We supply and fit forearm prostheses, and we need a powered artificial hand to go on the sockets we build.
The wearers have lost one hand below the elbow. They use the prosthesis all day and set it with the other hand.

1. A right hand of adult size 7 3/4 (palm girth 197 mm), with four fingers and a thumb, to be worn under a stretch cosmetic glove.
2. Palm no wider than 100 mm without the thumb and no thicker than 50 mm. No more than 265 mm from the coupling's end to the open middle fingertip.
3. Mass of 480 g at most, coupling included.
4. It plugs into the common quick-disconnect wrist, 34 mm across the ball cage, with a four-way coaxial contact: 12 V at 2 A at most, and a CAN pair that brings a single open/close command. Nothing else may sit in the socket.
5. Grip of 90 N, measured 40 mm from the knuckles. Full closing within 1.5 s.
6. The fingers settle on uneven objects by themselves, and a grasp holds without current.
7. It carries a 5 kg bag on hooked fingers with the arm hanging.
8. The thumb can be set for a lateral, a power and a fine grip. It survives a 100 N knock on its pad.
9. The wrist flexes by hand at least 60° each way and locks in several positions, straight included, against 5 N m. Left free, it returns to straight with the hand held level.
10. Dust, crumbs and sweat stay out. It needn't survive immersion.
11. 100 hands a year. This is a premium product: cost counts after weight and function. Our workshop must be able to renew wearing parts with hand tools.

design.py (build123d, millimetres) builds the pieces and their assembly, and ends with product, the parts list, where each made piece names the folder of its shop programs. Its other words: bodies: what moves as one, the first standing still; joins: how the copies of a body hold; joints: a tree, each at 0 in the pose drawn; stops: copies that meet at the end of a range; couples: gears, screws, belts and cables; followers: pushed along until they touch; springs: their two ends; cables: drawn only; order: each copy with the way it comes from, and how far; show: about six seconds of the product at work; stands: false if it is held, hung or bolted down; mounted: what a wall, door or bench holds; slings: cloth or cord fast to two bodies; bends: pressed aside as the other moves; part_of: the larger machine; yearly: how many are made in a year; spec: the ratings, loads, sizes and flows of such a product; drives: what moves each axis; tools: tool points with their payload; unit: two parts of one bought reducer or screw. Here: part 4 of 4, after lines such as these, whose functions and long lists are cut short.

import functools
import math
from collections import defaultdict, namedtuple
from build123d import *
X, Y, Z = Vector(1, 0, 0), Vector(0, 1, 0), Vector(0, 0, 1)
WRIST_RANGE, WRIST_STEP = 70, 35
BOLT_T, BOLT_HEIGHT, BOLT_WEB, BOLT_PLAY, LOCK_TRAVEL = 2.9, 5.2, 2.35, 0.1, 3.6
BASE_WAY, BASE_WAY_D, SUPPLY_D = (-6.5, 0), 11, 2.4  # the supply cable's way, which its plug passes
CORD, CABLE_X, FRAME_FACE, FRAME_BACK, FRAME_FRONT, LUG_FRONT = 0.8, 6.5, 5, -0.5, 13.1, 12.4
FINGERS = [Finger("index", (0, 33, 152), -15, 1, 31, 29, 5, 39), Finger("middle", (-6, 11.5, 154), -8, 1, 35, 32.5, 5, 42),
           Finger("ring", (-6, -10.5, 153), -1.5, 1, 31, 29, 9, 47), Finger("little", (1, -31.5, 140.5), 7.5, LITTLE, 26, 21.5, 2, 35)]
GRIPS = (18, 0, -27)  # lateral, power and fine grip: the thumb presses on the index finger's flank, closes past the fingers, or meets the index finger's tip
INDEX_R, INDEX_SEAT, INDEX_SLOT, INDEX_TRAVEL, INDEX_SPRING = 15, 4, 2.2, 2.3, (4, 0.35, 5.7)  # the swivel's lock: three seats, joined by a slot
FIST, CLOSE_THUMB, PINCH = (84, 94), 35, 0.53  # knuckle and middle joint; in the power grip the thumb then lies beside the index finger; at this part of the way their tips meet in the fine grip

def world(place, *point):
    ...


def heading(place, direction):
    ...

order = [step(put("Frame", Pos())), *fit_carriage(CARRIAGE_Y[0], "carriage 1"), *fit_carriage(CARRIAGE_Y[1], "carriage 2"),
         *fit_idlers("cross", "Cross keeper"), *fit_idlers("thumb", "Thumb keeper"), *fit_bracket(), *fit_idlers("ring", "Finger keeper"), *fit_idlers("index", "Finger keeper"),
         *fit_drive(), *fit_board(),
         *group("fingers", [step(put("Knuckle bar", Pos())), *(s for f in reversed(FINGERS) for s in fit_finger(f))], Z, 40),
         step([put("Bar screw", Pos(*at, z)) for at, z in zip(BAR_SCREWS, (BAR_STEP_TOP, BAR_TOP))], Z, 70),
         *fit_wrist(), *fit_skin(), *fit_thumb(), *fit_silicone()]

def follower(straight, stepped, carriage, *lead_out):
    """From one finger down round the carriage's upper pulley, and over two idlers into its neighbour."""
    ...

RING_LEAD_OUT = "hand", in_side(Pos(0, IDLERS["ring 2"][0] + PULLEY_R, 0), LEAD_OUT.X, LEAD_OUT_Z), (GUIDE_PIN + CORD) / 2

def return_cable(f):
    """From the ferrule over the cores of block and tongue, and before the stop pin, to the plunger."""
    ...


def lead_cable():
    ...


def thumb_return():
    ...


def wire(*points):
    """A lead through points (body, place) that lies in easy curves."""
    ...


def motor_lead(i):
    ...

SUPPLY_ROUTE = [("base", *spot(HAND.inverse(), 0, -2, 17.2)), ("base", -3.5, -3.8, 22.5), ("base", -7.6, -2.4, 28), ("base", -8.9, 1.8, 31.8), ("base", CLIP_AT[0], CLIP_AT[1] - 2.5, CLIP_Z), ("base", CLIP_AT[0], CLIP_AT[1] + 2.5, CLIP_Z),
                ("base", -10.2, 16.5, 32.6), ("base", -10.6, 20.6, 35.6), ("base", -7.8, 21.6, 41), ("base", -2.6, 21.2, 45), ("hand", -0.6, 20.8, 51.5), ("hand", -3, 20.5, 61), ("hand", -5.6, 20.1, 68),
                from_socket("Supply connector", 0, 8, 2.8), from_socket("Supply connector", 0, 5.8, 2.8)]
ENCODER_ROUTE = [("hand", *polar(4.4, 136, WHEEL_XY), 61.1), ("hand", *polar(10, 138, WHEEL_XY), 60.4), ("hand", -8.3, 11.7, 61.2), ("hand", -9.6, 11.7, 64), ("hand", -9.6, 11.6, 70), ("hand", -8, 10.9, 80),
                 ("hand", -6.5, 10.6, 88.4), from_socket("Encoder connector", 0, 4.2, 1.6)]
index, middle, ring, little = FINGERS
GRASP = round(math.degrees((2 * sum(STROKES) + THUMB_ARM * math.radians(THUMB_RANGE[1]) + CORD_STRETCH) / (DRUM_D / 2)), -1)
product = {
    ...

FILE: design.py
    # Supply: 12 V, 2 A at most, from the 1,300 mAh pack in the socket, whose switch cuts it; it comes with the CAN pair through the coaxial contact and the grey cable to J1.
    # 3.3 V, 60 mA: regulator on the motor board, for controller, CAN transceiver and encoder.
    # Motor, 1.6 ohms: H-bridge, which a comparator on its shunt chops at 1.9 A, by J2 and the red and black leads. Encoder: analogue input, by J3 and the thin cable. There is no brake coil, fan or stop button.
    # The green cables are pre-stretched UHMWPE braid that breaks at 1,000 N; each end takes two round turns on its pin, or one on the drum, before its knot.
    # The ferrules adjust the fingers' return cables. A follower may be 4 short or 7 long within its carriage's spare travel, and its knots are retied in the open windows;
    # the drum takes up the lead cable.
    "cables": [
        *({"d": CORD, "finish": "#3f9c94 plastic", "through": cord} for cord in (lead_cable(), follower(little, ring, 0, RING_LEAD_OUT), follower(middle, index, 1), *map(return_cable, FINGERS), thumb_return())),
        {"d": SUPPLY_D, "finish": "grey rubber", "through": wire(*SUPPLY_ROUTE)},
        {"d": 1.2, "finish": "black rubber", "through": wire(*ENCODER_ROUTE)},
        *({"d": 1.2, "finish": colour + " rubber", "through": motor_lead(i)} for i, colour in enumerate(("red", "black"))),
    ],
    "order": order,  # return cables are knotted before their caps go on, the other cables threaded before the shells; no step lists them
    "show": [{"move": {"grasp": GRASP}, "seconds": 1.25}, {"move": {"grasp": 0, "index pin": INDEX_TRAVEL, "bolt": LOCK_TRAVEL}, "seconds": 1.25},  # power grip
             {"move": {"thumb swivel": GRIPS[2]}, "seconds": 0.3}, {"move": {"index pin": 0}, "seconds": 0.1}, {"move": {"wrist": WRIST_STEP, "grasp": PINCH * GRASP}, "seconds": 0.8},  # fine grip
             {"move": {"wrist": -WRIST_STEP, "grasp": 0, "index pin": INDEX_TRAVEL}, "seconds": 1}, {"move": {"wrist": 0, "thumb swivel": GRIPS[0]}, "seconds": 0.6},
             {"move": {"index pin": 0, "bolt": 0}, "seconds": 0.1}, {"move": {"grasp": GRASP}, "seconds": 1.25}],  # lateral grip
    "stands": False,
    "mounted": ["Plug body-1"],
    "part_of": "forearm prosthesis",
    "spec": {"grams": 480, "volts": 12, "watts": 24, "work": [{"drive": "grasp", "by": "motor", "out": "middle knuckle", "travel": FIST[0] - middle.bend, "newtons": 3600, "rated": 840}],
             "loads": [{"joint": "wrist", "newton_metres": 5}, {"on": "Palm shell-1", "newtons": 90, "way": heading(Pos(), -X), "at": world(Pos(), 15.5, -5, 105)}]},
}
